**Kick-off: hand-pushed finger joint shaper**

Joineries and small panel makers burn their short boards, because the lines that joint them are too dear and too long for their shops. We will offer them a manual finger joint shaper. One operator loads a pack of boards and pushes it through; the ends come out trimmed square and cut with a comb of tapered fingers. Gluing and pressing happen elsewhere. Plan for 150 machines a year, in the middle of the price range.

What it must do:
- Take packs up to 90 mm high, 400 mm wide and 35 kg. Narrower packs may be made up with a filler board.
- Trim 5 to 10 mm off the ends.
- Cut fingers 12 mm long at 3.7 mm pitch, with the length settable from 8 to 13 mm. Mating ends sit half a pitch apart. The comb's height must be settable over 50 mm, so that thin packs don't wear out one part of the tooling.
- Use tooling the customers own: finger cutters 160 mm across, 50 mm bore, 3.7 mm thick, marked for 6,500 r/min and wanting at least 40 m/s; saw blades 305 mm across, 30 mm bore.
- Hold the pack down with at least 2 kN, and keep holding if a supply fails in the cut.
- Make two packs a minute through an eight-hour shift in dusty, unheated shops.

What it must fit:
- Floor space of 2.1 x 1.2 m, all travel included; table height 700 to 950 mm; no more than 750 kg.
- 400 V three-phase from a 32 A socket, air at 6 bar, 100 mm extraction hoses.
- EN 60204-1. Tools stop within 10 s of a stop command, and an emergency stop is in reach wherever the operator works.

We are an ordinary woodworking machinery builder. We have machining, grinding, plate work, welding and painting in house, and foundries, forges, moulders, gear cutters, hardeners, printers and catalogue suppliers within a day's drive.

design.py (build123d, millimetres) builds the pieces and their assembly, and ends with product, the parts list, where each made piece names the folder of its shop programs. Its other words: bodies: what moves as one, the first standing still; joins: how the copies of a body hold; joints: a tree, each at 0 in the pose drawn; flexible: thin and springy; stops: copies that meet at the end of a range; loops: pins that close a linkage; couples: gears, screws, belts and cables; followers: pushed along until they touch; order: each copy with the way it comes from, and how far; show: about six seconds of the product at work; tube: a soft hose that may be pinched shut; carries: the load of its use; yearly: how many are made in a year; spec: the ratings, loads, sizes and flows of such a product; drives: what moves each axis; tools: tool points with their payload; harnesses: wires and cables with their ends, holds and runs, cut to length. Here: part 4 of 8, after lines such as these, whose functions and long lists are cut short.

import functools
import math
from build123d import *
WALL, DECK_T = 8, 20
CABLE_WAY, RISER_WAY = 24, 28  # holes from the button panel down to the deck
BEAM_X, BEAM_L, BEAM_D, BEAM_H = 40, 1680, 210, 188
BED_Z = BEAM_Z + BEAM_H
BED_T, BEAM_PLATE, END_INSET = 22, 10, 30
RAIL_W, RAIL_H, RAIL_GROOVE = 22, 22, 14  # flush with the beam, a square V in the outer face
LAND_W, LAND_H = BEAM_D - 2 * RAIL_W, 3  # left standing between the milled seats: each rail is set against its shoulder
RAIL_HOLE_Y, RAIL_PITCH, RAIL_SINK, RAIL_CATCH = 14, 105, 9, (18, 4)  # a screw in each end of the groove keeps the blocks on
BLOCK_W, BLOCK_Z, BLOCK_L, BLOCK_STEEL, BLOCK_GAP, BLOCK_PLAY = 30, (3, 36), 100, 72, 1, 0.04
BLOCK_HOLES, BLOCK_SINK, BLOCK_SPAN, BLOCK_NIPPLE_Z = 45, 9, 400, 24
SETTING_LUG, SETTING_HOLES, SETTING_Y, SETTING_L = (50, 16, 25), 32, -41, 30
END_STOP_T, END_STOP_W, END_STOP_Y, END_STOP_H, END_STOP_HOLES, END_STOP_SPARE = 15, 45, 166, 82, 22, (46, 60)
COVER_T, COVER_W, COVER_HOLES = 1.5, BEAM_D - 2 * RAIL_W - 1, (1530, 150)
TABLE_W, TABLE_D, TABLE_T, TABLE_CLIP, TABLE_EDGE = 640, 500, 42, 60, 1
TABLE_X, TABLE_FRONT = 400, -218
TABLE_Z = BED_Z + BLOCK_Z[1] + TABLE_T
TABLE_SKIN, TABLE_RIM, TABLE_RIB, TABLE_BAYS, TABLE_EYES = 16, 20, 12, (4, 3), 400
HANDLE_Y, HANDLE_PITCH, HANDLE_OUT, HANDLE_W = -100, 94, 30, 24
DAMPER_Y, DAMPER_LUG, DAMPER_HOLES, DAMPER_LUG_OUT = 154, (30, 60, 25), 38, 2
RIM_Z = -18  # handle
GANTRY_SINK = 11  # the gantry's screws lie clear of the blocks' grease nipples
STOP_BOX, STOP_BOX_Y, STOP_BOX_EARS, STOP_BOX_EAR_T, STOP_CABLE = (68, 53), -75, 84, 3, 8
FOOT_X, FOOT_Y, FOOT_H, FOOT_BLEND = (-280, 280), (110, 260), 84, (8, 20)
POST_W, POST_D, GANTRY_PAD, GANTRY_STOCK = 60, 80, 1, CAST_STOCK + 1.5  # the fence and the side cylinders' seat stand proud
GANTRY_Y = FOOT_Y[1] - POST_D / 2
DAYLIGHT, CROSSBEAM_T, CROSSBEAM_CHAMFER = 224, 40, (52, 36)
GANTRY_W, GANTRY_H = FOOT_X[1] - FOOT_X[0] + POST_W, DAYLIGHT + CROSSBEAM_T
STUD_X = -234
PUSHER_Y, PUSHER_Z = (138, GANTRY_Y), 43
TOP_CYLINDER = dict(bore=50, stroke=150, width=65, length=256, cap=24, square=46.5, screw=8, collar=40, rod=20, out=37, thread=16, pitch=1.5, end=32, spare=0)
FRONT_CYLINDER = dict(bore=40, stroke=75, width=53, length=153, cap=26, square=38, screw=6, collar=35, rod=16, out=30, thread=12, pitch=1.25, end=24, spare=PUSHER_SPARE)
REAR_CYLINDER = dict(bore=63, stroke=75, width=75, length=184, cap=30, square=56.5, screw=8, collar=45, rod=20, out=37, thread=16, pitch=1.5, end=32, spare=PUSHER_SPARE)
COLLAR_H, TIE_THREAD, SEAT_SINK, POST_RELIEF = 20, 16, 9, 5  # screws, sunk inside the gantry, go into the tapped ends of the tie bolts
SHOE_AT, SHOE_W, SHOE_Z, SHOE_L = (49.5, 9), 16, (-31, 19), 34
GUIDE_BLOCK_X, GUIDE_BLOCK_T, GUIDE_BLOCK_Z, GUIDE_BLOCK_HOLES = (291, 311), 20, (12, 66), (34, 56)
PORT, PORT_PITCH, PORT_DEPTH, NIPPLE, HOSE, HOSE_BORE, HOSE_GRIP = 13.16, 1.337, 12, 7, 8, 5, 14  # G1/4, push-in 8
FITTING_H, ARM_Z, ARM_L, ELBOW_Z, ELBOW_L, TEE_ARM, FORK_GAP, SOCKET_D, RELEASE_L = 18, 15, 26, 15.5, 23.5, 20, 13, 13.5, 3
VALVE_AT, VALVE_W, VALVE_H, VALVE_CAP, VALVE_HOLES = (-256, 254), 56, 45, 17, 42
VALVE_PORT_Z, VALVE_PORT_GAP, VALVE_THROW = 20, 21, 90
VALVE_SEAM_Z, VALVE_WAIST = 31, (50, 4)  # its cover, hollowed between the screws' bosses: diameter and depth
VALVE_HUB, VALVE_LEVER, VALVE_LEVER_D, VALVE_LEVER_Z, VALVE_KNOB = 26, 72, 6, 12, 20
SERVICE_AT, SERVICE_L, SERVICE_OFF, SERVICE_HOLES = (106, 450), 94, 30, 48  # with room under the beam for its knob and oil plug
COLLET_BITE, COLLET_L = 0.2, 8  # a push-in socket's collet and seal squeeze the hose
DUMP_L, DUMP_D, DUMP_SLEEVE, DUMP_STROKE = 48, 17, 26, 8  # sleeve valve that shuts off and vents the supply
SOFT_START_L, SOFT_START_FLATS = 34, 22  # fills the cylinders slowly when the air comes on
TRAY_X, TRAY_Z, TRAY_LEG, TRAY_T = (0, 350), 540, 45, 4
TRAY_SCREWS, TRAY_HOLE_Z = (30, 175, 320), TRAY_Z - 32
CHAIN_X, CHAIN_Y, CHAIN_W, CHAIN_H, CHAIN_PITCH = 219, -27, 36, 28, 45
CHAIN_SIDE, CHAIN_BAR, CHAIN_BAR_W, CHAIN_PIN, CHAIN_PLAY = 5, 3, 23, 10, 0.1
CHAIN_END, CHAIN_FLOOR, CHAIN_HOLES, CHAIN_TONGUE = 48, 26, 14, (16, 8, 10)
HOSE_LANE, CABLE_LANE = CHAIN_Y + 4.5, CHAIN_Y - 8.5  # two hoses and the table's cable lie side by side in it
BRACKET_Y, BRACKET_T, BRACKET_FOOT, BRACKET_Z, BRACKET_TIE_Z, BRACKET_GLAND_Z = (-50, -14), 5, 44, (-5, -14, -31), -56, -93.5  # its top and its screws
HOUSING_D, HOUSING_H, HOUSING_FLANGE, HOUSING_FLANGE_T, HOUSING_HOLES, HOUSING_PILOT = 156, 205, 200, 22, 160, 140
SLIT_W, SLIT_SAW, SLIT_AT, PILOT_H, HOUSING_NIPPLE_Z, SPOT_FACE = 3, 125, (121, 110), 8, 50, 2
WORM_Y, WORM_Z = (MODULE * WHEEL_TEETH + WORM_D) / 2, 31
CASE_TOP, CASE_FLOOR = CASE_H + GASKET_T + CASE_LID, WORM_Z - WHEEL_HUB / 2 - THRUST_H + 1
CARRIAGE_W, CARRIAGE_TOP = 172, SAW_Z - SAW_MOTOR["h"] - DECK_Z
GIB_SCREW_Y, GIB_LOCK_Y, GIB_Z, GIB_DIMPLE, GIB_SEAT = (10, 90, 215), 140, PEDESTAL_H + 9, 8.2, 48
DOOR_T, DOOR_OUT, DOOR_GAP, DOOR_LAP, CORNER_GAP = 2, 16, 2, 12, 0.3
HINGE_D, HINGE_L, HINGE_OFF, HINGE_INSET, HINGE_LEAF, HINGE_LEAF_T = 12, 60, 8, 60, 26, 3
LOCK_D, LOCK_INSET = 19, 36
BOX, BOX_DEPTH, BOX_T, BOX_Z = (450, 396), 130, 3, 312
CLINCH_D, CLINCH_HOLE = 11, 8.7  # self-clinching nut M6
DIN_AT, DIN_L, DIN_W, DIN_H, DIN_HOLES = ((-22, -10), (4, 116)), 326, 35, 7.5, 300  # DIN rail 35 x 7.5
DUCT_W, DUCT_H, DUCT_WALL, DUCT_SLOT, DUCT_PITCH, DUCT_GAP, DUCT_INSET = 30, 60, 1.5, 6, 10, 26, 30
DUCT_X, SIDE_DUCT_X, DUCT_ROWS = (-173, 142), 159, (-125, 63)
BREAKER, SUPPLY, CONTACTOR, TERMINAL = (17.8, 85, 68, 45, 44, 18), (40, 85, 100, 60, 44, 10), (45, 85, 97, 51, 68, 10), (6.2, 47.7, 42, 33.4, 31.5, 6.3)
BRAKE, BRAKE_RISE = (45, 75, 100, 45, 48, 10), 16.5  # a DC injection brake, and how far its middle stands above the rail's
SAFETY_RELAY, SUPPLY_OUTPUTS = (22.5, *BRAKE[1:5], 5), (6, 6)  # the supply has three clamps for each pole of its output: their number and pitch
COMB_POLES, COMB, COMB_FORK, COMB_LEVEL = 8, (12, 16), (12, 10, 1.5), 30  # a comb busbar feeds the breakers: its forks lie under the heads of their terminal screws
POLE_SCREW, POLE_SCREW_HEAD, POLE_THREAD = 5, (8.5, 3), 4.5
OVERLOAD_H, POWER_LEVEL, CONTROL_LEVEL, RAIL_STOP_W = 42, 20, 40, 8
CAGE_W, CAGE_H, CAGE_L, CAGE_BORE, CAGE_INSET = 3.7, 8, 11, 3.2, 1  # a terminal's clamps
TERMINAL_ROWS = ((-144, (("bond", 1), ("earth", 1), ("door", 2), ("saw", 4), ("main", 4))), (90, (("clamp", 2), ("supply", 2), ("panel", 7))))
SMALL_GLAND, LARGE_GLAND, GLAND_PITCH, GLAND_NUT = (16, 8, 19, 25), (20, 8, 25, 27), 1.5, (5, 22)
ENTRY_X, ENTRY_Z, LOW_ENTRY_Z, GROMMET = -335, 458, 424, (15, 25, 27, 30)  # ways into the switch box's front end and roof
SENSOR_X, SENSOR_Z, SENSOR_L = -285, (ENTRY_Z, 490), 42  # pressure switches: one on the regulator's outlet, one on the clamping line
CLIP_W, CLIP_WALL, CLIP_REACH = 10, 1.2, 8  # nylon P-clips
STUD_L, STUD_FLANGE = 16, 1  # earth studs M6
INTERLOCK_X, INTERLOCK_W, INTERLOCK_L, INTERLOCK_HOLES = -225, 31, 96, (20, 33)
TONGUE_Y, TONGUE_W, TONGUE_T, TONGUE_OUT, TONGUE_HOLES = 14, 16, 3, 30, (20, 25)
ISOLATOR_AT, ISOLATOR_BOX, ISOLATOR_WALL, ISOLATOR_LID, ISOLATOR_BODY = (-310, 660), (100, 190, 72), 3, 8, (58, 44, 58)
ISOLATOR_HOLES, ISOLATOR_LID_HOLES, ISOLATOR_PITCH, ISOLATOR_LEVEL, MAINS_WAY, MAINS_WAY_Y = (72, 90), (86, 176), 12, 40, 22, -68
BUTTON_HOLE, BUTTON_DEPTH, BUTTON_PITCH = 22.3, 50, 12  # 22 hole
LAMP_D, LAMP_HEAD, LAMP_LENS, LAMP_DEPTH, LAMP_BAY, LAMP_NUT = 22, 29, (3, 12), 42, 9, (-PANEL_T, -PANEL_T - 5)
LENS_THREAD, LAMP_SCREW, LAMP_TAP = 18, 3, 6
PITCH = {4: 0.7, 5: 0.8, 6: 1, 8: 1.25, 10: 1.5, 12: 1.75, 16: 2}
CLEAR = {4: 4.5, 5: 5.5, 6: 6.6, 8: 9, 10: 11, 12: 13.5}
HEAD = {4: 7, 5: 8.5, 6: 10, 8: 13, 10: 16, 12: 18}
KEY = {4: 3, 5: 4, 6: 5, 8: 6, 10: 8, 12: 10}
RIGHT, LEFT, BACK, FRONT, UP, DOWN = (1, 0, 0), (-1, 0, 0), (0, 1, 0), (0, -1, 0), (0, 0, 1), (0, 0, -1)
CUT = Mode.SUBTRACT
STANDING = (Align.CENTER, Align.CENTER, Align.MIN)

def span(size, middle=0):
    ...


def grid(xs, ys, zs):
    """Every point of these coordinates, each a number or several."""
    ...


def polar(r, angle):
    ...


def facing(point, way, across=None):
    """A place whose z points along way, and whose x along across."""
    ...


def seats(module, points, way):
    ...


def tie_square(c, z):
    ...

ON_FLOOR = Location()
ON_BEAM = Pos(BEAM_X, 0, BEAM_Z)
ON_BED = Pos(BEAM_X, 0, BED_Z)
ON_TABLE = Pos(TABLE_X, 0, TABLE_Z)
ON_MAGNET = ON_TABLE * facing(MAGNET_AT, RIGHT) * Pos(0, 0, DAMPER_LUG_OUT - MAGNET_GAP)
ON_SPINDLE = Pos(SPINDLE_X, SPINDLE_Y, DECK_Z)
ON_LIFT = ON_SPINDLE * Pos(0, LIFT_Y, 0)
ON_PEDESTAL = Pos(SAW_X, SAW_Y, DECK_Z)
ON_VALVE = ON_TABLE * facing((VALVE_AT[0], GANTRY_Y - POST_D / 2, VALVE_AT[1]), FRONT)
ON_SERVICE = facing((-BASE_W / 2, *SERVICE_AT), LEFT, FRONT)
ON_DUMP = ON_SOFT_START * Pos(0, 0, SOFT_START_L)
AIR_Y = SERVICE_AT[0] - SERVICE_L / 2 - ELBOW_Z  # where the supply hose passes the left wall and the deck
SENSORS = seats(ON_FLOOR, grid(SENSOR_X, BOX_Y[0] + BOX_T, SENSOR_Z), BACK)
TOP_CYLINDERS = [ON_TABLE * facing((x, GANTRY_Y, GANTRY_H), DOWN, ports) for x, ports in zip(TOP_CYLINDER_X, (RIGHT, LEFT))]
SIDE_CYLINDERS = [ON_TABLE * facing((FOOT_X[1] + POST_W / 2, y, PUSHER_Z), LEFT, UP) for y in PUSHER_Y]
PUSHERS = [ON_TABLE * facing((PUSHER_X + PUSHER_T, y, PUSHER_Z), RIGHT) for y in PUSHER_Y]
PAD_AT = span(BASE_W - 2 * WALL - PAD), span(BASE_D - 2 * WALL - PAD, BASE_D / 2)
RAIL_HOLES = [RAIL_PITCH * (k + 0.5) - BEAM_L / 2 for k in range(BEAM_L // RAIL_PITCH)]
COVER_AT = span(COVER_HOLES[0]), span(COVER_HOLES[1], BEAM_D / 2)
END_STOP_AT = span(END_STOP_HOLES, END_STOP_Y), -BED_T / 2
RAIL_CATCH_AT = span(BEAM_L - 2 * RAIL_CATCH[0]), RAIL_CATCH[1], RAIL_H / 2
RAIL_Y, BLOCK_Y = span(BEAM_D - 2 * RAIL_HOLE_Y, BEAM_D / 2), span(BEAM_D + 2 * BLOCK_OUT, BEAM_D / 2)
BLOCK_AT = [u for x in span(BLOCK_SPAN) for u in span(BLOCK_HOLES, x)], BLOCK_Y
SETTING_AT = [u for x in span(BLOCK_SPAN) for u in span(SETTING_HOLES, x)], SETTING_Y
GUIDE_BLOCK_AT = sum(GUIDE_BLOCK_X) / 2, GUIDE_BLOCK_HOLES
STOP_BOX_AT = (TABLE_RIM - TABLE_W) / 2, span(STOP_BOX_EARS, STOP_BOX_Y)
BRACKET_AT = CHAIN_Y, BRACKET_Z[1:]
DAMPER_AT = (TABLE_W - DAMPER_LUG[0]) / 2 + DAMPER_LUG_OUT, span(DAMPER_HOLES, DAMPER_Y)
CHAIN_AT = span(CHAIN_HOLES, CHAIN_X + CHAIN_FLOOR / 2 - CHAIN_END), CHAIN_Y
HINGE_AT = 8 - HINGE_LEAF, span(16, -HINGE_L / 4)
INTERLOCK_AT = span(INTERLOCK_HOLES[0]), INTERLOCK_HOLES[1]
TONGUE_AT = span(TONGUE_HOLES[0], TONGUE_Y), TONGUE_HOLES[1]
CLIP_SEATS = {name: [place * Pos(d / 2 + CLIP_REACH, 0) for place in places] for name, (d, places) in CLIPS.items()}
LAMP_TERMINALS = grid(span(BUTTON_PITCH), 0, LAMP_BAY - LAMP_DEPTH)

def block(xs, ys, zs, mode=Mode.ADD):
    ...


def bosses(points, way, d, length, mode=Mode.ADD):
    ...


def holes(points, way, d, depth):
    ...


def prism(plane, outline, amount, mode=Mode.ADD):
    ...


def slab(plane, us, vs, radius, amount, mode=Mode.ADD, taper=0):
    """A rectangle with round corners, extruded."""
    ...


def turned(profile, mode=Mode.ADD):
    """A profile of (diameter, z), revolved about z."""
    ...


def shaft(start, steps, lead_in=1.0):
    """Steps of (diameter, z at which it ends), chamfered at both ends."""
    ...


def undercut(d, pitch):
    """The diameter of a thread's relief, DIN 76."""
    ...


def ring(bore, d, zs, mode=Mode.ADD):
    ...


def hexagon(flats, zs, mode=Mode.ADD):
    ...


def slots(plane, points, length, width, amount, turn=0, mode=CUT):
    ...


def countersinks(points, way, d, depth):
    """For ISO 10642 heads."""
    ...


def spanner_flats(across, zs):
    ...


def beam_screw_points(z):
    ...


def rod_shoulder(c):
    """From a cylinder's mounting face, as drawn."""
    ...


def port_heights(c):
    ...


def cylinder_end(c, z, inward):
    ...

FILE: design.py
def make_cylinder_head(c):
    with BuildPart() as head:
        cylinder_end(c, port_heights(c)[0], DOWN)
        bosses([(0, 0, 0)], UP, c["collar"] - 0.1, COLLAR_H)
        holes(tie_square(c, 0), DOWN, c["screw"] + 3.2, TIE_THREAD + 4)
        holes(tie_square(c, 0), DOWN, HEAD[c["screw"]] + 1.2, 4)
        holes([(0, 0, COLLAR_H)], DOWN, c["rod"] + 0.1, COLLAR_H + c["cap"])
    return head.part


def make_cylinder_cap(c):
    with BuildPart() as cap:
        cylinder_end(c, port_heights(c)[1], UP)
        holes(tie_square(c, -c["length"]), UP, HEAD[c["screw"]] + 1, c["screw"])
    return cap.part


def make_tie_bolt(c):  # with the sleeve nut that shuts the head and takes the mounting screw
    d, back = c["screw"], -c["length"]
    with BuildPart() as bolt:
        shaft(back, [(HEAD[d], back + d), (undercut(d, PITCH[d]), -TIE_THREAD - 4), (d + 3, -4), (HEAD[d] + 1, 0)], 0.6)
        hexagon(KEY[d], (back, back + d / 2), CUT)
        holes([(0, 0, 0)], DOWN, d, TIE_THREAD)
    return bolt.part


def make_cylinder_barrel(c):
    with BuildPart() as barrel:
        ring(c["bore"], c["bore"] + 5, (c["cap"] - c["length"], -c["cap"]))
    return barrel.part


def make_cylinder_rod(c):
    shoulder = rod_shoulder(c)
    with BuildPart() as rod:
        shaft(c["cap"] + c["stroke"] - c["spare"] - c["length"], [(c["bore"] - 0.1, -c["cap"] - c["spare"]), (c["rod"], shoulder), (c["thread"], shoulder + c["end"])])
        spanner_flats(c["rod"] - 3, (shoulder - 7, shoulder))
    return rod.part


def nipple(height):
    """The G1/4 thread, hexagon and neck of a fitting."""
    shaft(-NIPPLE, [(PORT, 0), (SOCKET_D, height)], 0.6)
    hexagon(16, (0, 5.5))


def sockets(points, way, length):
    """Push-in sockets with their release collars."""
    bosses(points, way, SOCKET_D - 0.4, length - RELEASE_L)
    bosses(points, way, SOCKET_D - 3, length)


def collets(points, way, length):
    """What grips the hose, behind each socket's release collar."""
    inner = [Vector(p) + Vector(way) * (length - COLLET_L - RELEASE_L) for p in points]
    bosses(inner, way, HOSE + 1, COLLET_L)
    holes(inner, way, HOSE - 2 * COLLET_BITE, COLLET_L)


@functools.cache
def make_straight_fitting():
    with BuildPart() as fitting:
        nipple(FITTING_H)
        holes([(0, 0, -NIPPLE)], UP, 6, NIPPLE + FITTING_H)
        holes([(0, 0, FITTING_H)], DOWN, HOSE, 16)
        collets([(0, 0, 0)], UP, FITTING_H)
    return fitting.part


@functools.cache
def make_elbow():
    with BuildPart() as elbow:
        nipple(ELBOW_Z + 8)
        sockets([(0, 0, ELBOW_Z)], RIGHT, ELBOW_L)
        holes([(0, 0, -NIPPLE)], UP, 6, NIPPLE + ELBOW_Z)
        holes([(0, 0, ELBOW_Z)], RIGHT, HOSE, ELBOW_L)
        collets([(0, 0, ELBOW_Z)], RIGHT, ELBOW_L)
    return elbow.part


@functools.cache
def make_flow_control():
    with BuildPart() as control:
        nipple(ARM_Z)
        shaft(7, [(18, ARM_Z + 10), (11, ARM_Z + 15), (5, ARM_Z + 22), (11, ARM_Z + 26)])  # banjo, lock nut, needle and knob
        sockets([(0, 0, ARM_Z)], RIGHT, ARM_L)
        holes([(0, 0, -NIPPLE)], UP, 6, NIPPLE + ARM_Z)
        holes([(0, 0, ARM_Z)], RIGHT, HOSE, ARM_L)
        collets([(0, 0, ARM_Z)], RIGHT, ARM_L)
    return control.part


@functools.cache
def make_tee(*branches):
    with BuildPart() as tee:
        Box(SOCKET_D, SOCKET_D, SOCKET_D)
        for way in (LEFT, RIGHT, *branches):
            sockets([(0, 0, 0)], way, TEE_ARM)
        holes([(-TEE_ARM, 0, 0)], RIGHT, HOSE, 2 * TEE_ARM)
        for way in branches:
            holes([(0, 0, 0)], way, 6, TEE_ARM)
            holes([Vector(way) * 5], way, HOSE, TEE_ARM)
        for way in (LEFT, RIGHT, *branches):
            collets([(0, 0, 0)], way, TEE_ARM)
    return tee.part


def make_fork():  # one socket toward -x, two toward +x
    with BuildPart() as fork:
        slots(Plane.YZ.offset(-5), [(0, 0)], FORK_GAP + SOCKET_D, SOCKET_D, 10, mode=Mode.ADD)
        sockets([(0, 0, 0)], LEFT, TEE_ARM)
        sockets(grid(0, span(FORK_GAP), 0), RIGHT, TEE_ARM)
        holes([(2, 0, 0)], LEFT, HOSE, TEE_ARM + 2)
        holes(grid(-2, span(FORK_GAP), 0), RIGHT, HOSE, TEE_ARM + 2)
        collets([(0, 0, 0)], LEFT, TEE_ARM)
        collets(grid(0, span(FORK_GAP), 0), RIGHT, TEE_ARM)
    return fork.part


def make_hose(start, end, stiffness):
    """A short hose, pushed into the socket at its origin and bent into another."""
    far = start.inverse() * end
    out, reach = far.z_axis.direction, stiffness * far.position.length
    with BuildPart() as hose:
        with BuildLine():
            Line((0, 0, -HOSE_GRIP), (0, 0, 1))
            Bezier((0, 0, 1), (0, 0, reach), far.position + out * reach, far.position + out)
            Line(far.position + out, far.position - out * HOSE_GRIP)
        with BuildSketch(Plane.XY.offset(-HOSE_GRIP)):
            Circle(HOSE / 2)
            Circle(HOSE_BORE / 2, mode=CUT)
        sweep()
    return hose.part


def make_valve_body():
    with BuildPart() as valve:
        slab(Plane.XY, span(VALVE_W - 1), span(VALVE_W - 1), 5.5, VALVE_H)
        for low, high in ((0, VALVE_SEAM_Z), (VALVE_SEAM_Z + 0.6, VALVE_H)):  # port block and cover
            slab(Plane.XY.offset(low), span(VALVE_W), span(VALVE_W), 6, high - low)
        with PolarLocations((VALVE_W + VALVE_WAIST[0]) / 2 - VALVE_WAIST[1], 4):
            holes([(0, 0, VALVE_SEAM_Z)], UP, VALVE_WAIST[0], VALVE_H)
        turned([(0, VALVE_H), (46, VALVE_H), (44, VALVE_H + VALVE_CAP - 5), (34, VALVE_H + VALVE_CAP), (0, VALVE_H + VALVE_CAP)])
        holes([(0, 0, VALVE_H + VALVE_CAP)], DOWN, 10.1, VALVE_CAP + 10)
        holes(grid(span(VALVE_HOLES), VALVE_HOLES / 2, VALVE_H), DOWN, 5, 15)
        holes(grid(span(VALVE_HOLES), -VALVE_HOLES / 2, 0), UP, CLEAR[5], VALVE_H)
        for point, way in VALVE_PORTS.values():
            holes([point], tuple(-v for v in way), PORT, PORT_DEPTH)
    return valve.part


def make_valve_hub():
    with BuildPart() as hub:
        shaft(-VALVE_CAP - 10, [(10, 0.2), (VALVE_HUB, 20)], 2)
        holes([(0, 0, VALVE_LEVER_Z)], RIGHT, VALVE_LEVER_D, VALVE_HUB)
    return hub.part


def make_valve_lever():
    with BuildPart() as lever:
        bosses([(0, 0, VALVE_LEVER_Z)], RIGHT, VALVE_LEVER_D, VALVE_LEVER)
    return lever.part


def make_valve_knob():
    with BuildPart() as knob:
        with Locations((VALVE_LEVER, 0, VALVE_LEVER_Z)):
            Sphere(VALVE_KNOB / 2)
            holes([(0, 0, 0)], LEFT, VALVE_LEVER_D, VALVE_KNOB)
    return knob.part


def make_service_unit():  # the wall on z = 0, y up; filter-regulator at -x, oiler at +x
    with BuildPart() as unit:
        block(span(14), span(SERVICE_HOLES + 14, -10), (0, 3))
        block(span(14), span(14), (0, SERVICE_OFF + 12))
        for x, top in ((-27, 66), (27, 44)):
            slab(Plane.XZ.offset(-20), span(40, x), span(40, SERVICE_OFF), 5, 40)
            bosses([(x, 0, SERVICE_OFF)], BACK, 26, top)
            bosses([(x, 0, SERVICE_OFF)], FRONT, 36, 74)
        bosses([(-27, 0, SERVICE_OFF)], FRONT, 10, 88)  # drain
        bosses([(-27, 0, SERVICE_OFF + 20)], UP, 38, 20)  # gauge
        holes([(-SERVICE_L / 2, 0, SERVICE_OFF)], RIGHT, 7, SERVICE_L)
        for x, way in zip(span(SERVICE_L), (RIGHT, LEFT)):
            holes([(x, 0, SERVICE_OFF)], way, PORT, PORT_DEPTH)
        holes(grid(0, span(SERVICE_HOLES, -10), 0), UP, CLEAR[5], 3)
    return unit.part


def make_dump_valve():
    with BuildPart() as valve:
        shaft(-NIPPLE, [(PORT, 0), (DUMP_D, DUMP_L)], 0.6)
        hexagon(19, (0, 5))
        hexagon(19, (5 + DUMP_SLEEVE + DUMP_STROKE, DUMP_L))
        block((0, 24), span(12), (1, 5))  # with the sleeve drawn off, a padlock through this lug stands in its way
        holes([(18, 0, 0)], UP, 7, 5)
        holes([(0, 0, DUMP_L)], DOWN, 7, DUMP_L + NIPPLE)
        holes([(0, 0, DUMP_L)], DOWN, PORT, PORT_DEPTH)
    return valve.part


def make_dump_sleeve():
    with BuildPart() as sleeve:
        turned([(DUMP_D + 0.06, 5), (27, 5), (27, 9), (24, 11), (24, DUMP_SLEEVE - 1), (27, DUMP_SLEEVE + 1), (27, DUMP_SLEEVE + 5), (DUMP_D + 0.06, DUMP_SLEEVE + 5)])
    return sleeve.part


def make_soft_start_valve():
    with BuildPart() as valve:
        shaft(-NIPPLE, [(PORT, 0), (SOFT_START_FLATS - 1, SOFT_START_L)], 0.6)
        hexagon(SOFT_START_FLATS, (2, SOFT_START_L - 2))
        bosses([(0, 0, SOFT_START_L / 3)], FRONT, 7, SOFT_START_FLATS / 2 + 5)  # needle that sets the filling time
        holes([(0, 0, SOFT_START_L)], DOWN, 7, SOFT_START_L + NIPPLE)
        holes([(0, 0, SOFT_START_L)], DOWN, PORT, PORT_DEPTH)
    return valve.part


def make_silencer():  # its needle throttles the exhaust, and so the opening stroke of all clamps
    with BuildPart() as silencer:
        nipple(6.5)
        shaft(6, [(8, 9), (4, 14)], 0.4)
        holes([(0, 0, -NIPPLE)], UP, 9, NIPPLE + 4)
    return silencer.part


@functools.cache
def make_pressure_switch():  # its threaded neck passes the wall and takes the hose
    with BuildPart() as switch:
        shaft(-FITTING_H, [(PORT, 0), (20, 6)], 0.6)
        slab(Plane.XY.offset(6), span(30), span(30), 3, SENSOR_L - 6)
        holes([(0, 0, -FITTING_H)], UP, HOSE, 16)
        holes(grid(span(BUTTON_PITCH), 0, SENSOR_L), DOWN, 3.5, 8)
    return switch.part

# Drag chain: the links lie in x and y, and snap on each other's pins


def pin_cheek(root):
    """The inner half of a joint at the origin."""
    zs = CHAIN_W / 2 - CHAIN_SIDE, (CHAIN_W - CHAIN_SIDE - CHAIN_PLAY) / 2
    holes([(0, 0, zs[1])], UP, CHAIN_H + 4 * CHAIN_PLAY, CHAIN_SIDE)
    block((0, root), span(CHAIN_H), zs)
    turned([(0, zs[0]), (CHAIN_H, zs[0]), (CHAIN_H, zs[1]), (CHAIN_PIN, zs[1]), (CHAIN_PIN, CHAIN_W / 2 - 0.5), (0, CHAIN_W / 2 - 0.5)])


def eye_cheek(x, root):
    """The outer half of a joint at x."""
    zs = (CHAIN_W - CHAIN_SIDE + CHAIN_PLAY) / 2, CHAIN_W / 2
    holes([(x, 0, zs[0])], DOWN, CHAIN_H + 4 * CHAIN_PLAY, CHAIN_SIDE)
    block((root, x), span(CHAIN_H), zs)
    bosses([(x, 0, zs[0])], UP, CHAIN_H, zs[1] - zs[0])
    holes([(x, 0, 0)], UP, CHAIN_PIN + 2 * CHAIN_PLAY, CHAIN_W)


def chain_frame(xs, bar_xs, *sides):
    """A cheek, and half of the bars under (-1) and over (1) the hoses."""
    block(xs, span(CHAIN_H), (CHAIN_W / 2 - CHAIN_SIDE, CHAIN_W / 2))
    for side in sides:
        block(bar_xs, span(CHAIN_BAR, side * (CHAIN_H - CHAIN_BAR) / 2), (0, CHAIN_W / 2))


@functools.cache
def make_chain_link():
    middle = span(CHAIN_BAR_W, CHAIN_PITCH / 2)
    with BuildPart() as link:
        chain_frame(middle, middle, -1, 1)
        pin_cheek(middle[0])
        eye_cheek(CHAIN_PITCH, middle[1])
        mirror(about=Plane.XY)
    return link.part


def chain_foot(side):
    """An end piece, toward -x (-1) or +x (1) of its joint."""
    root = side * (CHAIN_PITCH - CHAIN_BAR_W) / 2
    chain_frame((root, side * CHAIN_END), (side * (CHAIN_END - CHAIN_FLOOR), side * CHAIN_END), side)
    if side > 0:
        pin_cheek(root)
    else:
        eye_cheek(0, root)
    mirror(about=Plane.XY)
    countersinks(grid(span(CHAIN_HOLES, side * (CHAIN_END - CHAIN_FLOOR / 2)), side * (CHAIN_H / 2 - CHAIN_BAR), 0), (0, side, 0), 4, CHAIN_BAR)


def make_chain_anchor():
    length, width, height = CHAIN_TONGUE
    with BuildPart() as anchor:
        chain_foot(-1)
        for lane in (HOSE_LANE, CABLE_LANE):  # the hoses and the cable are tied to a tongue each
            block((1.5 - CHAIN_END, -CHAIN_END - length), (CHAIN_BAR - 1 - CHAIN_H / 2, height - CHAIN_H / 2), span(width, CHAIN_Y - lane))
    return anchor.part


def make_chain_end():
    with BuildPart() as end:
        chain_foot(1)
    return end.part


# Door fittings and switchgear


@functools.cache
def make_hinge_pin():  # the axis along y; its leaf lies on the wall
    with BuildPart() as half:
        bosses([(0, 0, 0)], FRONT, HINGE_D, HINGE_L / 2)
        block(span(5), (-HINGE_L / 2, 0), (-HINGE_OFF, 0))
        block((-HINGE_LEAF, 0), (-HINGE_L / 2, 0), (-HINGE_OFF, HINGE_LEAF_T - HINGE_OFF))
        bosses([(0, 0, 0)], BACK, 7, 22)
        holes(grid(*HINGE_AT, 0), DOWN, CLEAR[5], HINGE_OFF)
    return half.part


@functools.cache
def make_hinge_socket():
    with BuildPart() as half:
        bosses([(0, 0, 0)], BACK, HINGE_D, HINGE_L / 2)
        block((0, HINGE_OFF), (0, HINGE_L / 2), span(5))
        holes([(0, 0, 0)], BACK, 7.1, 23)
    return half.part


@functools.cache
def make_lock_barrel():
    with BuildPart() as barrel:
        turned([(10.1, -DOOR_OUT - WALL), (LOCK_D, -DOOR_OUT - WALL), (LOCK_D, 0), (28, 0), (25, 5), (10.1, 5)])
    return barrel.part


@functools.cache
def make_lock_cam():
    behind = -DOOR_OUT - WALL
    with BuildPart() as cam:
        slots(Plane.XY.offset(behind), [(14, 0)], 46, 18, -3, mode=Mode.ADD)
        catch = cam.faces().sort_by(Axis.Z)[-1]
        chamfer(catch.edges(), 5, 2, reference=catch)  # the ramp draws the door in
        bosses([(0, 0, behind - 3)], UP, 10, 7 - behind)
        block(span(2), span(10), (1, 4), CUT)  # key slot
    return cam.part


@functools.cache
def make_din_rail():
    with BuildPart() as rail:
        half = [(13.5, 0), (13.5, DIN_H - 1), (DIN_W / 2, DIN_H - 1), (DIN_W / 2, DIN_H), (12.5, DIN_H), (12.5, 1)]
        prism(Plane.YZ.offset(-DIN_L / 2), half + [(-y, z) for y, z in half[::-1]], DIN_L)
        holes(grid(span(DIN_HOLES), 0, 0), UP, CLEAR[5], 1)
    return rail.part


def rail_case(width, height, depth, nose, shoulder, rise=0):
    """The case of a device that clips on the rail's face, z = 0."""
    block(span(width), span(height, rise), (-5.5, shoulder))
    block(span(width), span(nose, rise), (0, depth))
    block(span(width), span(DIN_W), (-1, 0), CUT)
    block(span(width), span(DIN_W - 1.2), (-5.5, 0), CUT)


def in_row(count, pitch, middle=0):
    return [middle + pitch * (k - (count - 1) / 2) for k in range(count)]


def screw_terminals(count, pitch, y, levels, shoulder):
    """Wire entries in the face at y, and the wells of their screws."""
    holes(grid(in_row(count, pitch), y, levels), FRONT if y > 0 else BACK, min(0.7 * pitch, 8), 10)
    holes(grid(in_row(count, pitch), y - math.copysign(4, y), shoulder), DOWN, min(0.7 * pitch, 6), 5)


def pole_screws(poles):
    """Where the heads of a breaker's upper terminal screws bear on the comb's forks."""
    return grid(in_row(poles, BREAKER[-1]), (BREAKER[1] - COMB_FORK[1]) / 2, COMB_LEVEL + COMB_FORK[2] / 2)


@functools.cache
def make_breaker(poles):
    pole, height, depth, nose, shoulder, pitch = BREAKER
    with BuildPart() as breaker:
        rail_case(poles * pole, height, depth, nose, shoulder)
        prism(Plane.YZ.offset(3 - poles * pole / 2), [(-8, depth), (4, depth), (10, depth + 8), (5, depth + 10)], poles * pole - 6)  # toggle
        for y in span(height):
            screw_terminals(poles, pitch, y, POWER_LEVEL, shoulder)
        for x in in_row(poles, pitch):  # the clamps for a comb's forks
            block(span(COMB_FORK[0] + 0.4, x), (height / 2 - COMB_FORK[1], height / 2), span(COMB_FORK[2], COMB_LEVEL), CUT)
        holes(pole_screws(poles), UP, POLE_SCREW_HEAD[0] + 0.3, shoulder - COMB_LEVEL)
        holes(pole_screws(poles), DOWN, POLE_SCREW, COMB_LEVEL - POWER_LEVEL)
    return breaker.part


@functools.cache
def make_pole_screw():
    d, height = POLE_SCREW_HEAD
    with BuildPart() as screw:
        shaft(-COMB_FORK[2] - POLE_THREAD, [(POLE_SCREW, 0), (d, height)], 0.3)
        block(span(d), span(1.2), (height / 2, height), CUT)
    return screw.part


def make_comb_busbar():  # it lies on the breakers' tops, y = 0; inside, each of its three bars joins every third fork
    (height, depth), (width, length, thickness), pitch = COMB, COMB_FORK, BREAKER[-1]
    with BuildPart() as comb:
        slab(Plane.YZ.offset(-COMB_POLES * pitch / 2), (0, height), (-3, depth - 3), 1, COMB_POLES * pitch)
        with BuildSketch(Plane.XY.offset(-thickness / 2)):
            with Locations(*grid(in_row(COMB_POLES, pitch), -length, 0)):
                Rectangle(width, length, align=(Align.CENTER, Align.MIN))
                SlotOverall(1.6 * length, width / 2, rotation=90, mode=CUT)
        extrude(amount=thickness)
    return comb.part


def vented_case(width, height, depth, nose, shoulder, rise=0):
    rail_case(width, height, depth, nose, shoulder, rise)
    with Locations(*grid(0, span(nose, rise), in_row(7, 6, (depth + shoulder) / 2))):
        Box(width - 10, 4, 2.5, mode=CUT)


def make_control_supply():
    *case, pitch = _, height, _, _, shoulder, _ = SUPPLY
    with BuildPart() as supply:
        vented_case(*case)
        screw_terminals(3, pitch, -height / 2, POWER_LEVEL, shoulder)
        screw_terminals(*SUPPLY_OUTPUTS, height / 2, POWER_LEVEL, shoulder)
    return supply.part


def make_safety_relay():  # drops if either channel of the table's stop opens, or if the two touch
    *case, pitch = _, height, depth, _, shoulder, _ = SAFETY_RELAY
    with BuildPart() as relay:
        vented_case(*case, BRAKE_RISE)
        for y in span(height, BRAKE_RISE):
            screw_terminals(4, pitch, y, POWER_LEVEL, shoulder)
        holes(grid(0, in_row(3, 8, BRAKE_RISE), depth), DOWN, 3, 1)  # lamps for its supply and the two channels
    return relay.part


@functools.cache
def make_brake():  # feeds direct current to its motor once the starter has dropped
    *case, pitch = _, height, depth, _, shoulder, _ = BRAKE
    with BuildPart() as brake:
        vented_case(*case, BRAKE_RISE)
        screw_terminals(4, pitch, BRAKE_RISE - height / 2, POWER_LEVEL, shoulder)
        holes(grid(in_row(4, pitch), BRAKE_RISE - height / 2, CONTROL_LEVEL), BACK, 5, 10)
        holes(grid(span(20), 0, depth), DOWN, 7, 2)  # trimmers for current and time
    return brake.part


@functools.cache
def make_motor_starter():  # a contactor, with its overload relay plugged in below
    *case, pitch = width, height, depth, nose, shoulder, _ = CONTACTOR
    with BuildPart() as starter:
        rail_case(*case)
        block(span(width - 1), (-height / 2 - OVERLOAD_H, -height / 2), (4, shoulder))
        bosses(grid(span(20), -height / 2 - 14, shoulder), UP, 11, 5)  # current dial and reset button
        block(span(14), span(10), (depth - 3, depth), CUT)  # the armature shows here
        for y in (height / 2, -height / 2 - OVERLOAD_H):
            screw_terminals(3, pitch, y, POWER_LEVEL, shoulder)
            holes(grid(in_row(4, pitch), y, CONTROL_LEVEL), FRONT if y > 0 else BACK, 5, 10)
    return starter.part


@functools.cache
def make_current_bar(earthed):  # a screw cage at each end; an earth terminal's has a foot on the rail
    _, height, _, _, shoulder, _ = TERMINAL
    with BuildPart() as bar:
        block(span(CAGE_W), span(height - 2 * CAGE_INSET), span(CAGE_H, POWER_LEVEL))
        block(span(CAGE_W), span(height - 2 * (CAGE_INSET + CAGE_L)), (POWER_LEVEL - 2, shoulder), CUT)
        if earthed:
            block(span(3), span(DIN_W), (0, 4))
            block(span(3), span(8), (0, POWER_LEVEL - 2))
        for y in span(height):
            bosses([(0, y - math.copysign(4, y), POWER_LEVEL)], UP, CAGE_BORE, CAGE_H)  # clamping screw
            holes([(0, y, POWER_LEVEL)], FRONT if y > 0 else BACK, CAGE_BORE, CAGE_L)
    return bar.part


@functools.cache
def make_terminal(earthed):
    *case, pitch = width, height, depth, nose, shoulder, _ = TERMINAL
    bar = make_current_bar(earthed)
    with BuildPart() as terminal:
        rail_case(*case)
        add(bar, mode=CUT)
        for y in span(height):
            screw_terminals(1, pitch, y, POWER_LEVEL, shoulder)
    return terminal.part


@functools.cache
def make_rail_stop():
    with BuildPart() as stop:
        rail_case(RAIL_STOP_W, 44, 28, 20, 16)
        holes([(0, 0, 28)], DOWN, 5, 8)
    return stop.part


def make_duct(length, gaps):
    slotted = in_row(length // DUCT_PITCH - 1, DUCT_PITCH)
    with BuildPart() as duct:
        block(span(length), span(DUCT_W), (0, DUCT_H))
        block(span(length), span(DUCT_W - 2 * DUCT_WALL), (DUCT_WALL, DUCT_H), CUT)
        with Locations(*grid(slotted, 0, 10)):
            Box(DUCT_SLOT, DUCT_W, DUCT_H, align=STANDING, mode=CUT)
        for x, side in gaps:
            block(span(DUCT_GAP, min(slotted, key=lambda slot: abs(slot - x))), (0, side * DUCT_W), (10, DUCT_H), CUT)  # fingers broken out for a bundle
        for y in span(DUCT_W):
            block(span(length), span(1, y), (DUCT_H - 4, DUCT_H - 2), CUT)  # the lid catches here
        holes(grid(span(length - 2 * DUCT_INSET), 0, 0), UP, CLEAR[5], DUCT_WALL)
    return duct.part


@functools.cache
def make_duct_lid(length):
    xs = span(length - 3)
    with BuildPart() as lid:
        block(xs, span(DUCT_W + 2), (DUCT_H - 4, DUCT_H + 1))
        block(xs, span(DUCT_W), (DUCT_H - 2, DUCT_H), CUT)
        block(xs, span(DUCT_W - 1), (DUCT_H - 4, DUCT_H), CUT)
    return lid.part


@functools.cache
def make_clip(d):
    with BuildPart() as clip:
        bosses([(0, -CLIP_W / 2, d / 2 + CLIP_WALL)], BACK, d + 2 * CLIP_WALL - 0.1, CLIP_W)
        block((0, d / 2 + CLIP_REACH + CLIP_W / 2), span(CLIP_W), (0, 2 * CLIP_WALL))
        holes([(0, -CLIP_W / 2, d / 2 + CLIP_WALL)], BACK, d, CLIP_W)
        holes([(d / 2 + CLIP_REACH, 0, 0)], UP, CLEAR[4], 2 * CLIP_WALL)
    return clip.part


def make_grommet():  # its tapered lip is pushed through the hole
    bore, hole, lip, rim = GROMMET
    with BuildPart() as grommet:
        turned([(bore, -BOX_T - 2), (rim, -BOX_T - 2), (rim, -BOX_T), (hole, -BOX_T), (hole, 0), (lip, 0), (hole - 2, 3), (bore, 3)])
    return grommet.part


def make_cable_bush():
    with BuildPart() as bush:
        turned([(20, -BEAM_PLATE - 3), (CABLE_WAY - 1, -BEAM_PLATE - 3), (CABLE_WAY + 1.2, -BEAM_PLATE), (CABLE_WAY - 0.1, -BEAM_PLATE), (CABLE_WAY - 0.1, 0),
                (29, 0), (29, 2.5), (24, 2.5), (20, 0)])
        with PolarLocations(CABLE_WAY / 2, 6):  # slits between the barbed arms
            Box(CABLE_WAY / 2, 1.5, 2 * BEAM_PLATE, align=(Align.CENTER, Align.CENTER, Align.MAX), mode=CUT)
    return bush.part


@functools.cache
def make_clinch_nut():
    with BuildPart() as nut:
        turned([(6, -0.9), (CLINCH_HOLE, -0.9), (CLINCH_HOLE, 0), (CLINCH_D, 0), (CLINCH_D, 4), (6, 4)])
    return nut.part


@functools.cache
def make_earth_stud():
    with BuildPart() as stud:
        turned([(0, 0), (7.5, 0), (7.5, STUD_FLANGE), (6, STUD_FLANGE), (6, STUD_L - 0.6), (4.8, STUD_L), (0, STUD_L)])
    return stud.part


def make_door_switch():  # its back on z = 0; the tongue comes in from +x
    with BuildPart() as switch:
        slab(Plane.XY, span(INTERLOCK_W), (0, INTERLOCK_L), 2, INTERLOCK_W)
        bosses([(0, INTERLOCK_L, INTERLOCK_W / 2)], BACK, 20, SMALL_GLAND[-1])
        block((-10, INTERLOCK_W), span(TONGUE_W + 5, TONGUE_Y), span(TONGUE_T + 2, INTERLOCK_W / 2), CUT)
        holes(grid(*INTERLOCK_AT, 0), UP, 4.3, INTERLOCK_W)
    return switch.part


def make_door_tongue():
    door, top = INTERLOCK_W / 2 + TONGUE_OUT, (INTERLOCK_W - TONGUE_T) / 2
    with BuildPart() as tongue:
        block((-8, door), span(TONGUE_W, TONGUE_Y), (top, top + TONGUE_T))
        block((-4, 4), span(TONGUE_W - 6, TONGUE_Y), (top, top + TONGUE_T), CUT)  # the switch's cam hooks in here
        block((door - TONGUE_T, door), span(TONGUE_HOLES[0] + 12, TONGUE_Y), (top, TONGUE_HOLES[1] + 6))
        holes(grid(door, *TONGUE_AT), LEFT, CLEAR[4], TONGUE_T)
    return tongue.part


@functools.cache
def make_gland(d, length, flats, height):
    bore, neck, dome = d / 2 + 2, flats - 3.8, flats + 2.2
    with BuildPart() as gland:
        turned([(bore, -length), (d, -length), (d, 0), (neck, 0), (neck, 5.5), (dome, 5.5), (dome, height - 6), (neck, height), (bore, height)])
        hexagon(flats, (0, 3.5))
        holes([(0, 0, 0)], UP, bore, height)
    return gland.part


def make_isolator():  # three poles and an earth terminal, in the base of their box
    (width, length, height), wall = ISOLATOR_BOX, ISOLATOR_WALL
    with BuildPart() as body:
        slab(Plane.XY, span(width), span(length), 6, height)
        slab(Plane.XY.offset(wall), span(width - 2 * wall), span(length - 2 * wall), 3, height, CUT)
        bosses(grid(*map(span, ISOLATOR_LID_HOLES), 0), UP, 11, height)
        bosses([(0, length / 2, ISOLATOR_LEVEL)], FRONT, 28, LARGE_GLAND[1])
        Box(*ISOLATOR_BODY, align=STANDING)
        holes([(0, length / 2, ISOLATOR_LEVEL)], FRONT, *LARGE_GLAND[:2])  # M20x1.5
        holes([(0, MAINS_WAY_Y, 0)], UP, MAINS_WAY - 2, wall)
        holes(grid(*map(span, ISOLATOR_HOLES), 0), UP, CLEAR[4], wall)
        holes(grid(*map(span, ISOLATOR_LID_HOLES), height), DOWN, 4, 12)
        holes([(0, 0, ISOLATOR_BODY[2])], DOWN, 8.1, 10)
        for y in span(ISOLATOR_BODY[1]):
            screw_terminals(4, ISOLATOR_PITCH, y, ISOLATOR_LEVEL, ISOLATOR_BODY[2])
    return body.part


def make_isolator_lid():
    with BuildPart() as lid:
        slab(Plane.XY, *map(span, ISOLATOR_BOX[:2]), 6, ISOLATOR_LID)
        chamfer(lid.edges().group_by(Axis.Z)[-1], 2)
        holes(grid(*map(span, ISOLATOR_LID_HOLES), 0), UP, CLEAR[4], ISOLATOR_LID)
        holes([(0, 0, 0)], UP, 8.1, ISOLATOR_LID)
    return lid.part


def make_isolator_knob():
    with BuildPart() as knob:
        shaft(-32, [(8, 0), (46, 10)])
        slots(Plane.XY.offset(10), [(0, 0)], 56, 12, 18, mode=Mode.ADD)
    return knob.part


@functools.cache
def make_button():
    with BuildPart() as button:
        turned([(0, -18), (22, -18), (22, 0), (29.5, 0), (28, 11), (23.5, 11), (23.5, 9), (22.5, 9), (22.5, 11), (0, 11)])
    return button.part


def make_emergency_button():
    with BuildPart() as button:
        turned([(0, -18), (22, -18), (22, 0), (29.5, 0), (29.5, 11), (22, 11), (22, 20), (40, 20), (40, 32), (30, 38), (0, 39)])
    return button.part


def make_table_stop_box():  # it hangs under z = 0, its lid on x = 0
    width, depth = STOP_BOX
    with BuildPart() as box:
        slab(Plane.YZ, span(width), (-width, 0), 5, depth)
        chamfer(box.edges().group_by(Axis.X)[0], 2)
        slab(Plane.XY, (2, TABLE_RIM - 2), span(STOP_BOX_EARS + 14), 4, -STOP_BOX_EAR_T)
        bosses([(depth, 0, -width / 2)], RIGHT, 20, SMALL_GLAND[-1])
        holes([(0, 0, -width / 2)], RIGHT, 22, 18)
        holes(grid(0, span(width - 16), span(width - 16, -width / 2)), RIGHT, 7, 3)  # the lid's captive screws
        holes(grid(TABLE_RIM / 2, span(STOP_BOX_EARS), 0), DOWN, CLEAR[5], STOP_BOX_EAR_T)
    return box.part


@functools.cache
def make_contact_block():  # with the ring that holds its button in the panel
    with BuildPart() as contacts:
        bosses([(0, 0, 0)], DOWN, 29, 6)
        block(span(30), span(40), (-BUTTON_DEPTH, -6))
        holes([(0, 0, 0)], DOWN, 22, 18)
        holes(grid(span(BUTTON_PITCH), 0, -BUTTON_DEPTH), UP, 5, 8)
    return contacts.part


def make_clamp_lamp():  # the panel's face on z = 0
    with BuildPart() as lamp:
        turned([(0, -LAMP_DEPTH), (LAMP_D, -LAMP_DEPTH), (LAMP_D, 0), (LAMP_HEAD - 1, 0), (LAMP_HEAD - 1, 1), (LAMP_HEAD, 1), (LAMP_HEAD, LAMP_LENS[0]), (0, LAMP_LENS[0])])
        with Locations(*grid(span(LAMP_D + 2), 0, -LAMP_DEPTH)):
            Box(LAMP_D, 13.6, LAMP_BAY, align=STANDING, mode=CUT)  # a bay for each terminal
        holes(LAMP_TERMINALS, UP, LAMP_SCREW, LAMP_TAP + 1)
        holes([(0, 0, LAMP_LENS[0])], DOWN, LENS_THREAD, LAMP_TAP + 2)
    return lamp.part


def make_lamp_lens():
    with BuildPart() as lens:
        bosses([(0, 0, LAMP_LENS[0])], UP, LAMP_HEAD - 2, LAMP_LENS[1] - LAMP_LENS[0])
        fillet(lens.edges().group_by(Axis.Z)[-1], 3.6)
        ring(LENS_THREAD - 4, LENS_THREAD, (LAMP_LENS[0] - LAMP_TAP, LAMP_LENS[0]))
    return lens.part


def make_lamp_nut():
    with BuildPart() as nut:
        ring(LAMP_D + 0.1, LAMP_HEAD, LAMP_NUT)
        with PolarLocations(LAMP_HEAD / 2 + 0.5, 12):
            Cylinder(1.5, LAMP_DEPTH, mode=CUT)  # finger grips
    return nut.part


@functools.cache
def make_lamp_terminal():  # a screw with its captive clamping washer
    with BuildPart() as terminal:
        shaft(-4, [(5.5, -1), (6.5, 0), (LAMP_SCREW, LAMP_TAP)], 0.3)
        block(span(6.5), span(0.8), (-4, -2.8), CUT)
    return terminal.part


# Air fittings; a fitting's side socket points along its x
VALVE_PORTS = dict(zip("RPAB", [(p, LEFT if p[0] < 0 else RIGHT) for p in grid(span(VALVE_W), span(VALVE_PORT_GAP), VALVE_PORT_Z)]))


def port(place, c, end, socket):
    """The place of a fitting in a cylinder's rod end (0) or cap end (1)."""
    mouth = place * facing((c["width"] / 2, 0, port_heights(c)[end]), RIGHT)
    return facing(mouth.position, mouth.z_axis.direction, socket)


def hung(point, angle=0, roll=0, heading=0):
    """A tee or fork that hangs in the hoses, its x at an angle above the horizontal."""
    return Pos(*point) * Rot(0, 0, heading) * Rot(0, -angle, 0) * Rot(roll, 0, 0)


FITTINGS = [*[port(place, TOP_CYLINDER, 1, UP) for place in TOP_CYLINDERS], port(SIDE_CYLINDERS[0], FRONT_CYLINDER, 1, LEFT),
            *[ON_VALVE * facing(*VALVE_PORTS[name]) for name in "AB"], ON_DUMP * Pos(0, 0, DUMP_L)]
# The elbow in the hand valve's inlet is a check valve: the pack stays clamped, or the beam raised, if the air fails or is dumped
ELBOWS = {"Check valve-1": ON_VALVE * facing(*VALVE_PORTS["P"]), "Elbow-1": ON_SERVICE * facing((SERVICE_L / 2, 0, SERVICE_OFF), RIGHT, DOWN)}
FLOW_CONTROLS = [*[port(place, TOP_CYLINDER, 0, UP) for place in TOP_CYLINDERS], port(SIDE_CYLINDERS[0], FRONT_CYLINDER, 0, (*polar(1, -18), 0)),
                 port(SIDE_CYLINDERS[1], REAR_CYLINDER, 0, (*polar(1, 18), 0)), port(SIDE_CYLINDERS[1], REAR_CYLINDER, 1, (*polar(1, 135), 0))]
TEES = [hung((717, 168, 1060), -22), hung((384, GANTRY_Y, 1318), 0, 130), hung((800, 179, 926), heading=90), hung((817, 187, 952), heading=125),
        hung((-325, AIR_Y, SERVICE_AT[1]), roll=-90)]  # the last taps the regulator's outlet, ahead of the long hose
CROSS, FORK = hung((742, 148, 1052), -23), hung((384, GANTRY_Y, 1194), 8)


def in_fitting(k):
    """A socket: its fitting, and the place of its mouth."""
    return f"Straight fitting-{k}", FITTINGS[k - 1] * Pos(0, 0, FITTING_H)


def in_elbow(copy):
    return copy, ELBOWS[copy] * facing((ELBOW_L, 0, ELBOW_Z), RIGHT)


def in_control(k):
    return f"Flow control-{k}", FLOW_CONTROLS[k - 1] * facing((ARM_L, 0, ARM_Z), RIGHT)


def in_tee(k, way):
    return f"Hose tee-{k}", TEES[k - 1] * facing(Vector(way) * TEE_ARM, way)


def in_cross(way):
    return "Hose cross-1", CROSS * facing(Vector(way) * TEE_ARM, way)


def in_fork(side):
    return "Hose fork-1", FORK * facing((TEE_ARM if side else -TEE_ARM, side * FORK_GAP / 2, 0), RIGHT if side else LEFT)


def in_switch(k):
    return f"Pressure switch-{k}", SENSORS[k - 1] * facing((0, 0, -FITTING_H), DOWN)


# Short hoses that carry the junctions: their two sockets, and how far they bow out
JUMPERS = {
    "Right cap hose": (in_fitting(2), in_tee(2, RIGHT), 0.25),
    "Left rod hose": (in_control(1), in_fork(0), 0.4),
    "Rear rod hose": (in_control(4), in_tee(3, RIGHT), 0.45),
    "Front cap hose": (in_fitting(3), in_tee(4, LEFT), 0.4),
    "Opening hose": (in_tee(3, UP), in_tee(1, RIGHT), 0.3),
    "Clamping hose": (in_tee(4, UP), in_cross(RIGHT), 0.25),
    "Regulator hose": (in_elbow("Elbow-1"), in_tee(5, LEFT), 0.3),
}

# Switchgear along the lower rail; brakes, safety relay and terminals along the upper one
DEVICE_X = {"Main breaker-1": -148, "Saw breaker-1": -94, "Control breaker-1": -49, "Control supply-1": 0, "Main starter-1": 55, "Saw starter-1": 105}
BRAKE_X = {"Main brake-1": -14, "Saw brake-1": 32}
POLES = {"Main": 3, "Saw": 3, "Control": 2}
MODULE_X = BRAKE_X | {"Safety relay-1": 67}
COMB_X = DEVICE_X["Main breaker-1"] + (COMB_POLES - 3) * BREAKER[-1] / 2
TERMINALS, RAIL_STOP_AT = [], [(-179, DIN_AT[0][1]), (132, DIN_AT[0][1])]
for first, groups in TERMINAL_ROWS:
    uses = [use for use, count in groups for _ in range(count)]
    TERMINALS += [(use, first + TERMINAL[-1] * k) for k, use in enumerate(uses)]
    RAIL_STOP_AT += [(x + s * (TERMINAL[-1] + RAIL_STOP_W) / 2, DIN_AT[1][1]) for x, s in ((first, -1), (TERMINALS[-1][1], 1))]
EARTH_TERMINAL_X = [max(x for use, x in TERMINALS if use == group) for group in ("bond", "earth", "saw", "main")]  # these clamp on the rail, which bonds them
TERMINAL_X = [x for _, x in TERMINALS if x not in EARTH_TERMINAL_X]
TERMINAL_GROUPS = {group: [x for use, x in TERMINALS if use == group] for group, _ in TERMINALS}
DROP_X = {group: sum(xs) / len(xs) for group, xs in TERMINAL_GROUPS.items()} | {"Q1": DEVICE_X["Control breaker-1"]} | MODULE_X  # where wires come down into the upper duct
DUCT_GAPS = ([(x - sum(DUCT_X) / 2, 1) for x in DEVICE_X.values()],
             [(x - sum(DUCT_X) / 2, -1) for x in DEVICE_X.values()] + [(x - sum(DUCT_X) / 2, 1) for x in DROP_X.values()],
             [(y - sum(DUCT_ROWS) / 2, 1) for y in DUCT_ROWS])

NIPPLES = [ON_SPINDLE * facing((SPOT_FACE - HOUSING_D / 2, 0, HOUSING_NIPPLE_Z), LEFT), ON_LIFT * Pos(0, WORM_Y, CASE_TOP), ON_PEDESTAL * facing((-CARRIAGE_W / 2, GIB_LOCK_Y, GIB_Z), LEFT),
           *[facing((x, y, BED_Z + BLOCK_NIPPLE_Z), way) for x, way in zip(span(BLOCK_SPAN + BLOCK_L, TABLE_X), (LEFT, RIGHT)) for y in BLOCK_Y]]
RAILS, RAIL_BLOCKS = ([Location((x, y, BED_Z), (0, 0, turn)) for x in xs for y, turn in ((0, 0), (BEAM_D, 180))] for xs in ([BEAM_X], span(BLOCK_SPAN, TABLE_X)))
SETTING_LUGS = seats(ON_TABLE, grid(span(BLOCK_SPAN), SETTING_Y, -TABLE_T - SETTING_LUG[2] / 2), UP)

# Screws by their use: standard, thread, length, places
# Thread locker goes on the top cylinders' rod ends and on the screws of lids, carrier, pulley, arbor, handwheels, motor feet, belt guide, damper and saw guard
SCREWS = {
    "Levelling screw": ("ISO4017", 16, 40, seats(ON_FLOOR, grid(*PAD_AT, 40), UP)),
    "Beam screw": ("ISO4762", 12, 55, seats(ON_BEAM, beam_screw_points(BEAM_PLATE), UP)),
    "Rail screw": ("ISO4762", 6, 25, seats(ON_BED, grid(RAIL_HOLES, RAIL_Y, RAIL_H - RAIL_SINK), UP)),
    "Catch screw": ("ISO4762", 5, 12, [place for rail in RAILS for place in seats(rail, grid(*RAIL_CATCH_AT), FRONT)]),
    "Cover screw": ("ISO7380", 6, 10, seats(ON_BED, grid(*COVER_AT, LAND_H + COVER_T), UP)),
    "End stop screw": ("ISO4762", 10, 35, [place for x, way in zip(span(BEAM_L + 2 * END_STOP_T), (LEFT, RIGHT)) for place in seats(ON_BED, grid(x, *END_STOP_AT), way)]),
    "Block screw": ("ISO4762", 8, 40, seats(ON_TABLE, grid(*BLOCK_AT, BED_Z + BLOCK_Z[0] + BLOCK_SINK - TABLE_Z), DOWN)),
    "Lug screw": ("ISO4762", 6, 35, seats(ON_TABLE, grid(*SETTING_AT, -TABLE_T - SETTING_LUG[2]), DOWN)),
    "Setting screw": ("ISO4017", 8, SETTING_L, [lug * facing((0, -BLOCK_GAP - BLOCK_W - SETTING_L - SETTING_Y, 0), FRONT) for lug in SETTING_LUGS]),
    "Gantry screw": ("ISO4762", 10, 45, seats(ON_TABLE, grid(FOOT_X, PUSHER_Y, GANTRY_SINK - TABLE_T), DOWN)),
    "Top cylinder screw": ("ISO4762", 8, 45, [seat for place in TOP_CYLINDERS for seat in seats(place, tie_square(TOP_CYLINDER, CROSSBEAM_T - SEAT_SINK), UP)]),
    "Front cylinder screw": ("ISO7380", 6, 70, seats(SIDE_CYLINDERS[0], tie_square(FRONT_CYLINDER, POST_W - POST_RELIEF), UP)),
    "Rear cylinder screw": ("ISO7380", 8, 70, seats(SIDE_CYLINDERS[1], tie_square(REAR_CYLINDER, POST_W - POST_RELIEF), UP)),
    "Guide block screw": ("ISO10642", 6, 30, seats(ON_TABLE, grid(GUIDE_BLOCK_AT[0], FOOT_Y[1] + GUIDE_BLOCK_T, GUIDE_BLOCK_AT[1]), BACK)),
    "Stop box screw": ("ISO7380", 5, 12, seats(ON_TABLE, grid(*STOP_BOX_AT, -TABLE_T - STOP_BOX_EAR_T), DOWN)),
    "Table clip screw": ("ISO4762", 4, 10, [place * Pos(0, 0, 2 * CLIP_WALL) for place in CLIP_SEATS["Table cable clip"]]),
    "Handle screw": ("ISO4762", 6, 20, seats(ON_TABLE, grid(-TABLE_W / 2 - 10, span(HANDLE_PITCH, HANDLE_Y), RIM_Z), LEFT)),
    "Bracket screw": ("ISO7380", 6, 16, seats(ON_TABLE, grid(TABLE_W / 2 + BRACKET_T, *BRACKET_AT), RIGHT)),
    "Damper screw": ("ISO10642", 8, 40, seats(ON_TABLE, grid(*DAMPER_AT, -TABLE_T - DAMPER_LUG[2]), DOWN)),
    "Magnet screw": ("ISO10642", 4, 16, [ON_MAGNET]),
    "Shoe screw": ("ISO4762", 8, 45, seats(PUSHERS[1], [(*SHOE_AT, SHOE_L)], UP)),
    "Valve screw": ("ISO4762", 5, 55, seats(ON_VALVE, grid(span(VALVE_HOLES), -VALVE_HOLES / 2, VALVE_H), UP)),
    "Valve cap screw": ("ISO4762", 5, 12, seats(ON_VALVE, grid(span(VALVE_HOLES), VALVE_HOLES / 2, VALVE_H), UP)),
    "Gantry stud": ("ROD", 8, 50, seats(ON_TABLE, [(STUD_X, GANTRY_Y, GANTRY_H + 34)], UP)),

    "Tray screw": ("ISO7380", 6, 12, seats(ON_FLOOR, grid(TRAY_SCREWS, -TRAY_T, TRAY_HOLE_Z), FRONT)),
    "Chain screw": ("ISO10642", 4, 8, seats(ON_FLOOR, grid(*CHAIN_AT, TRAY_Z + CHAIN_BAR), UP)),
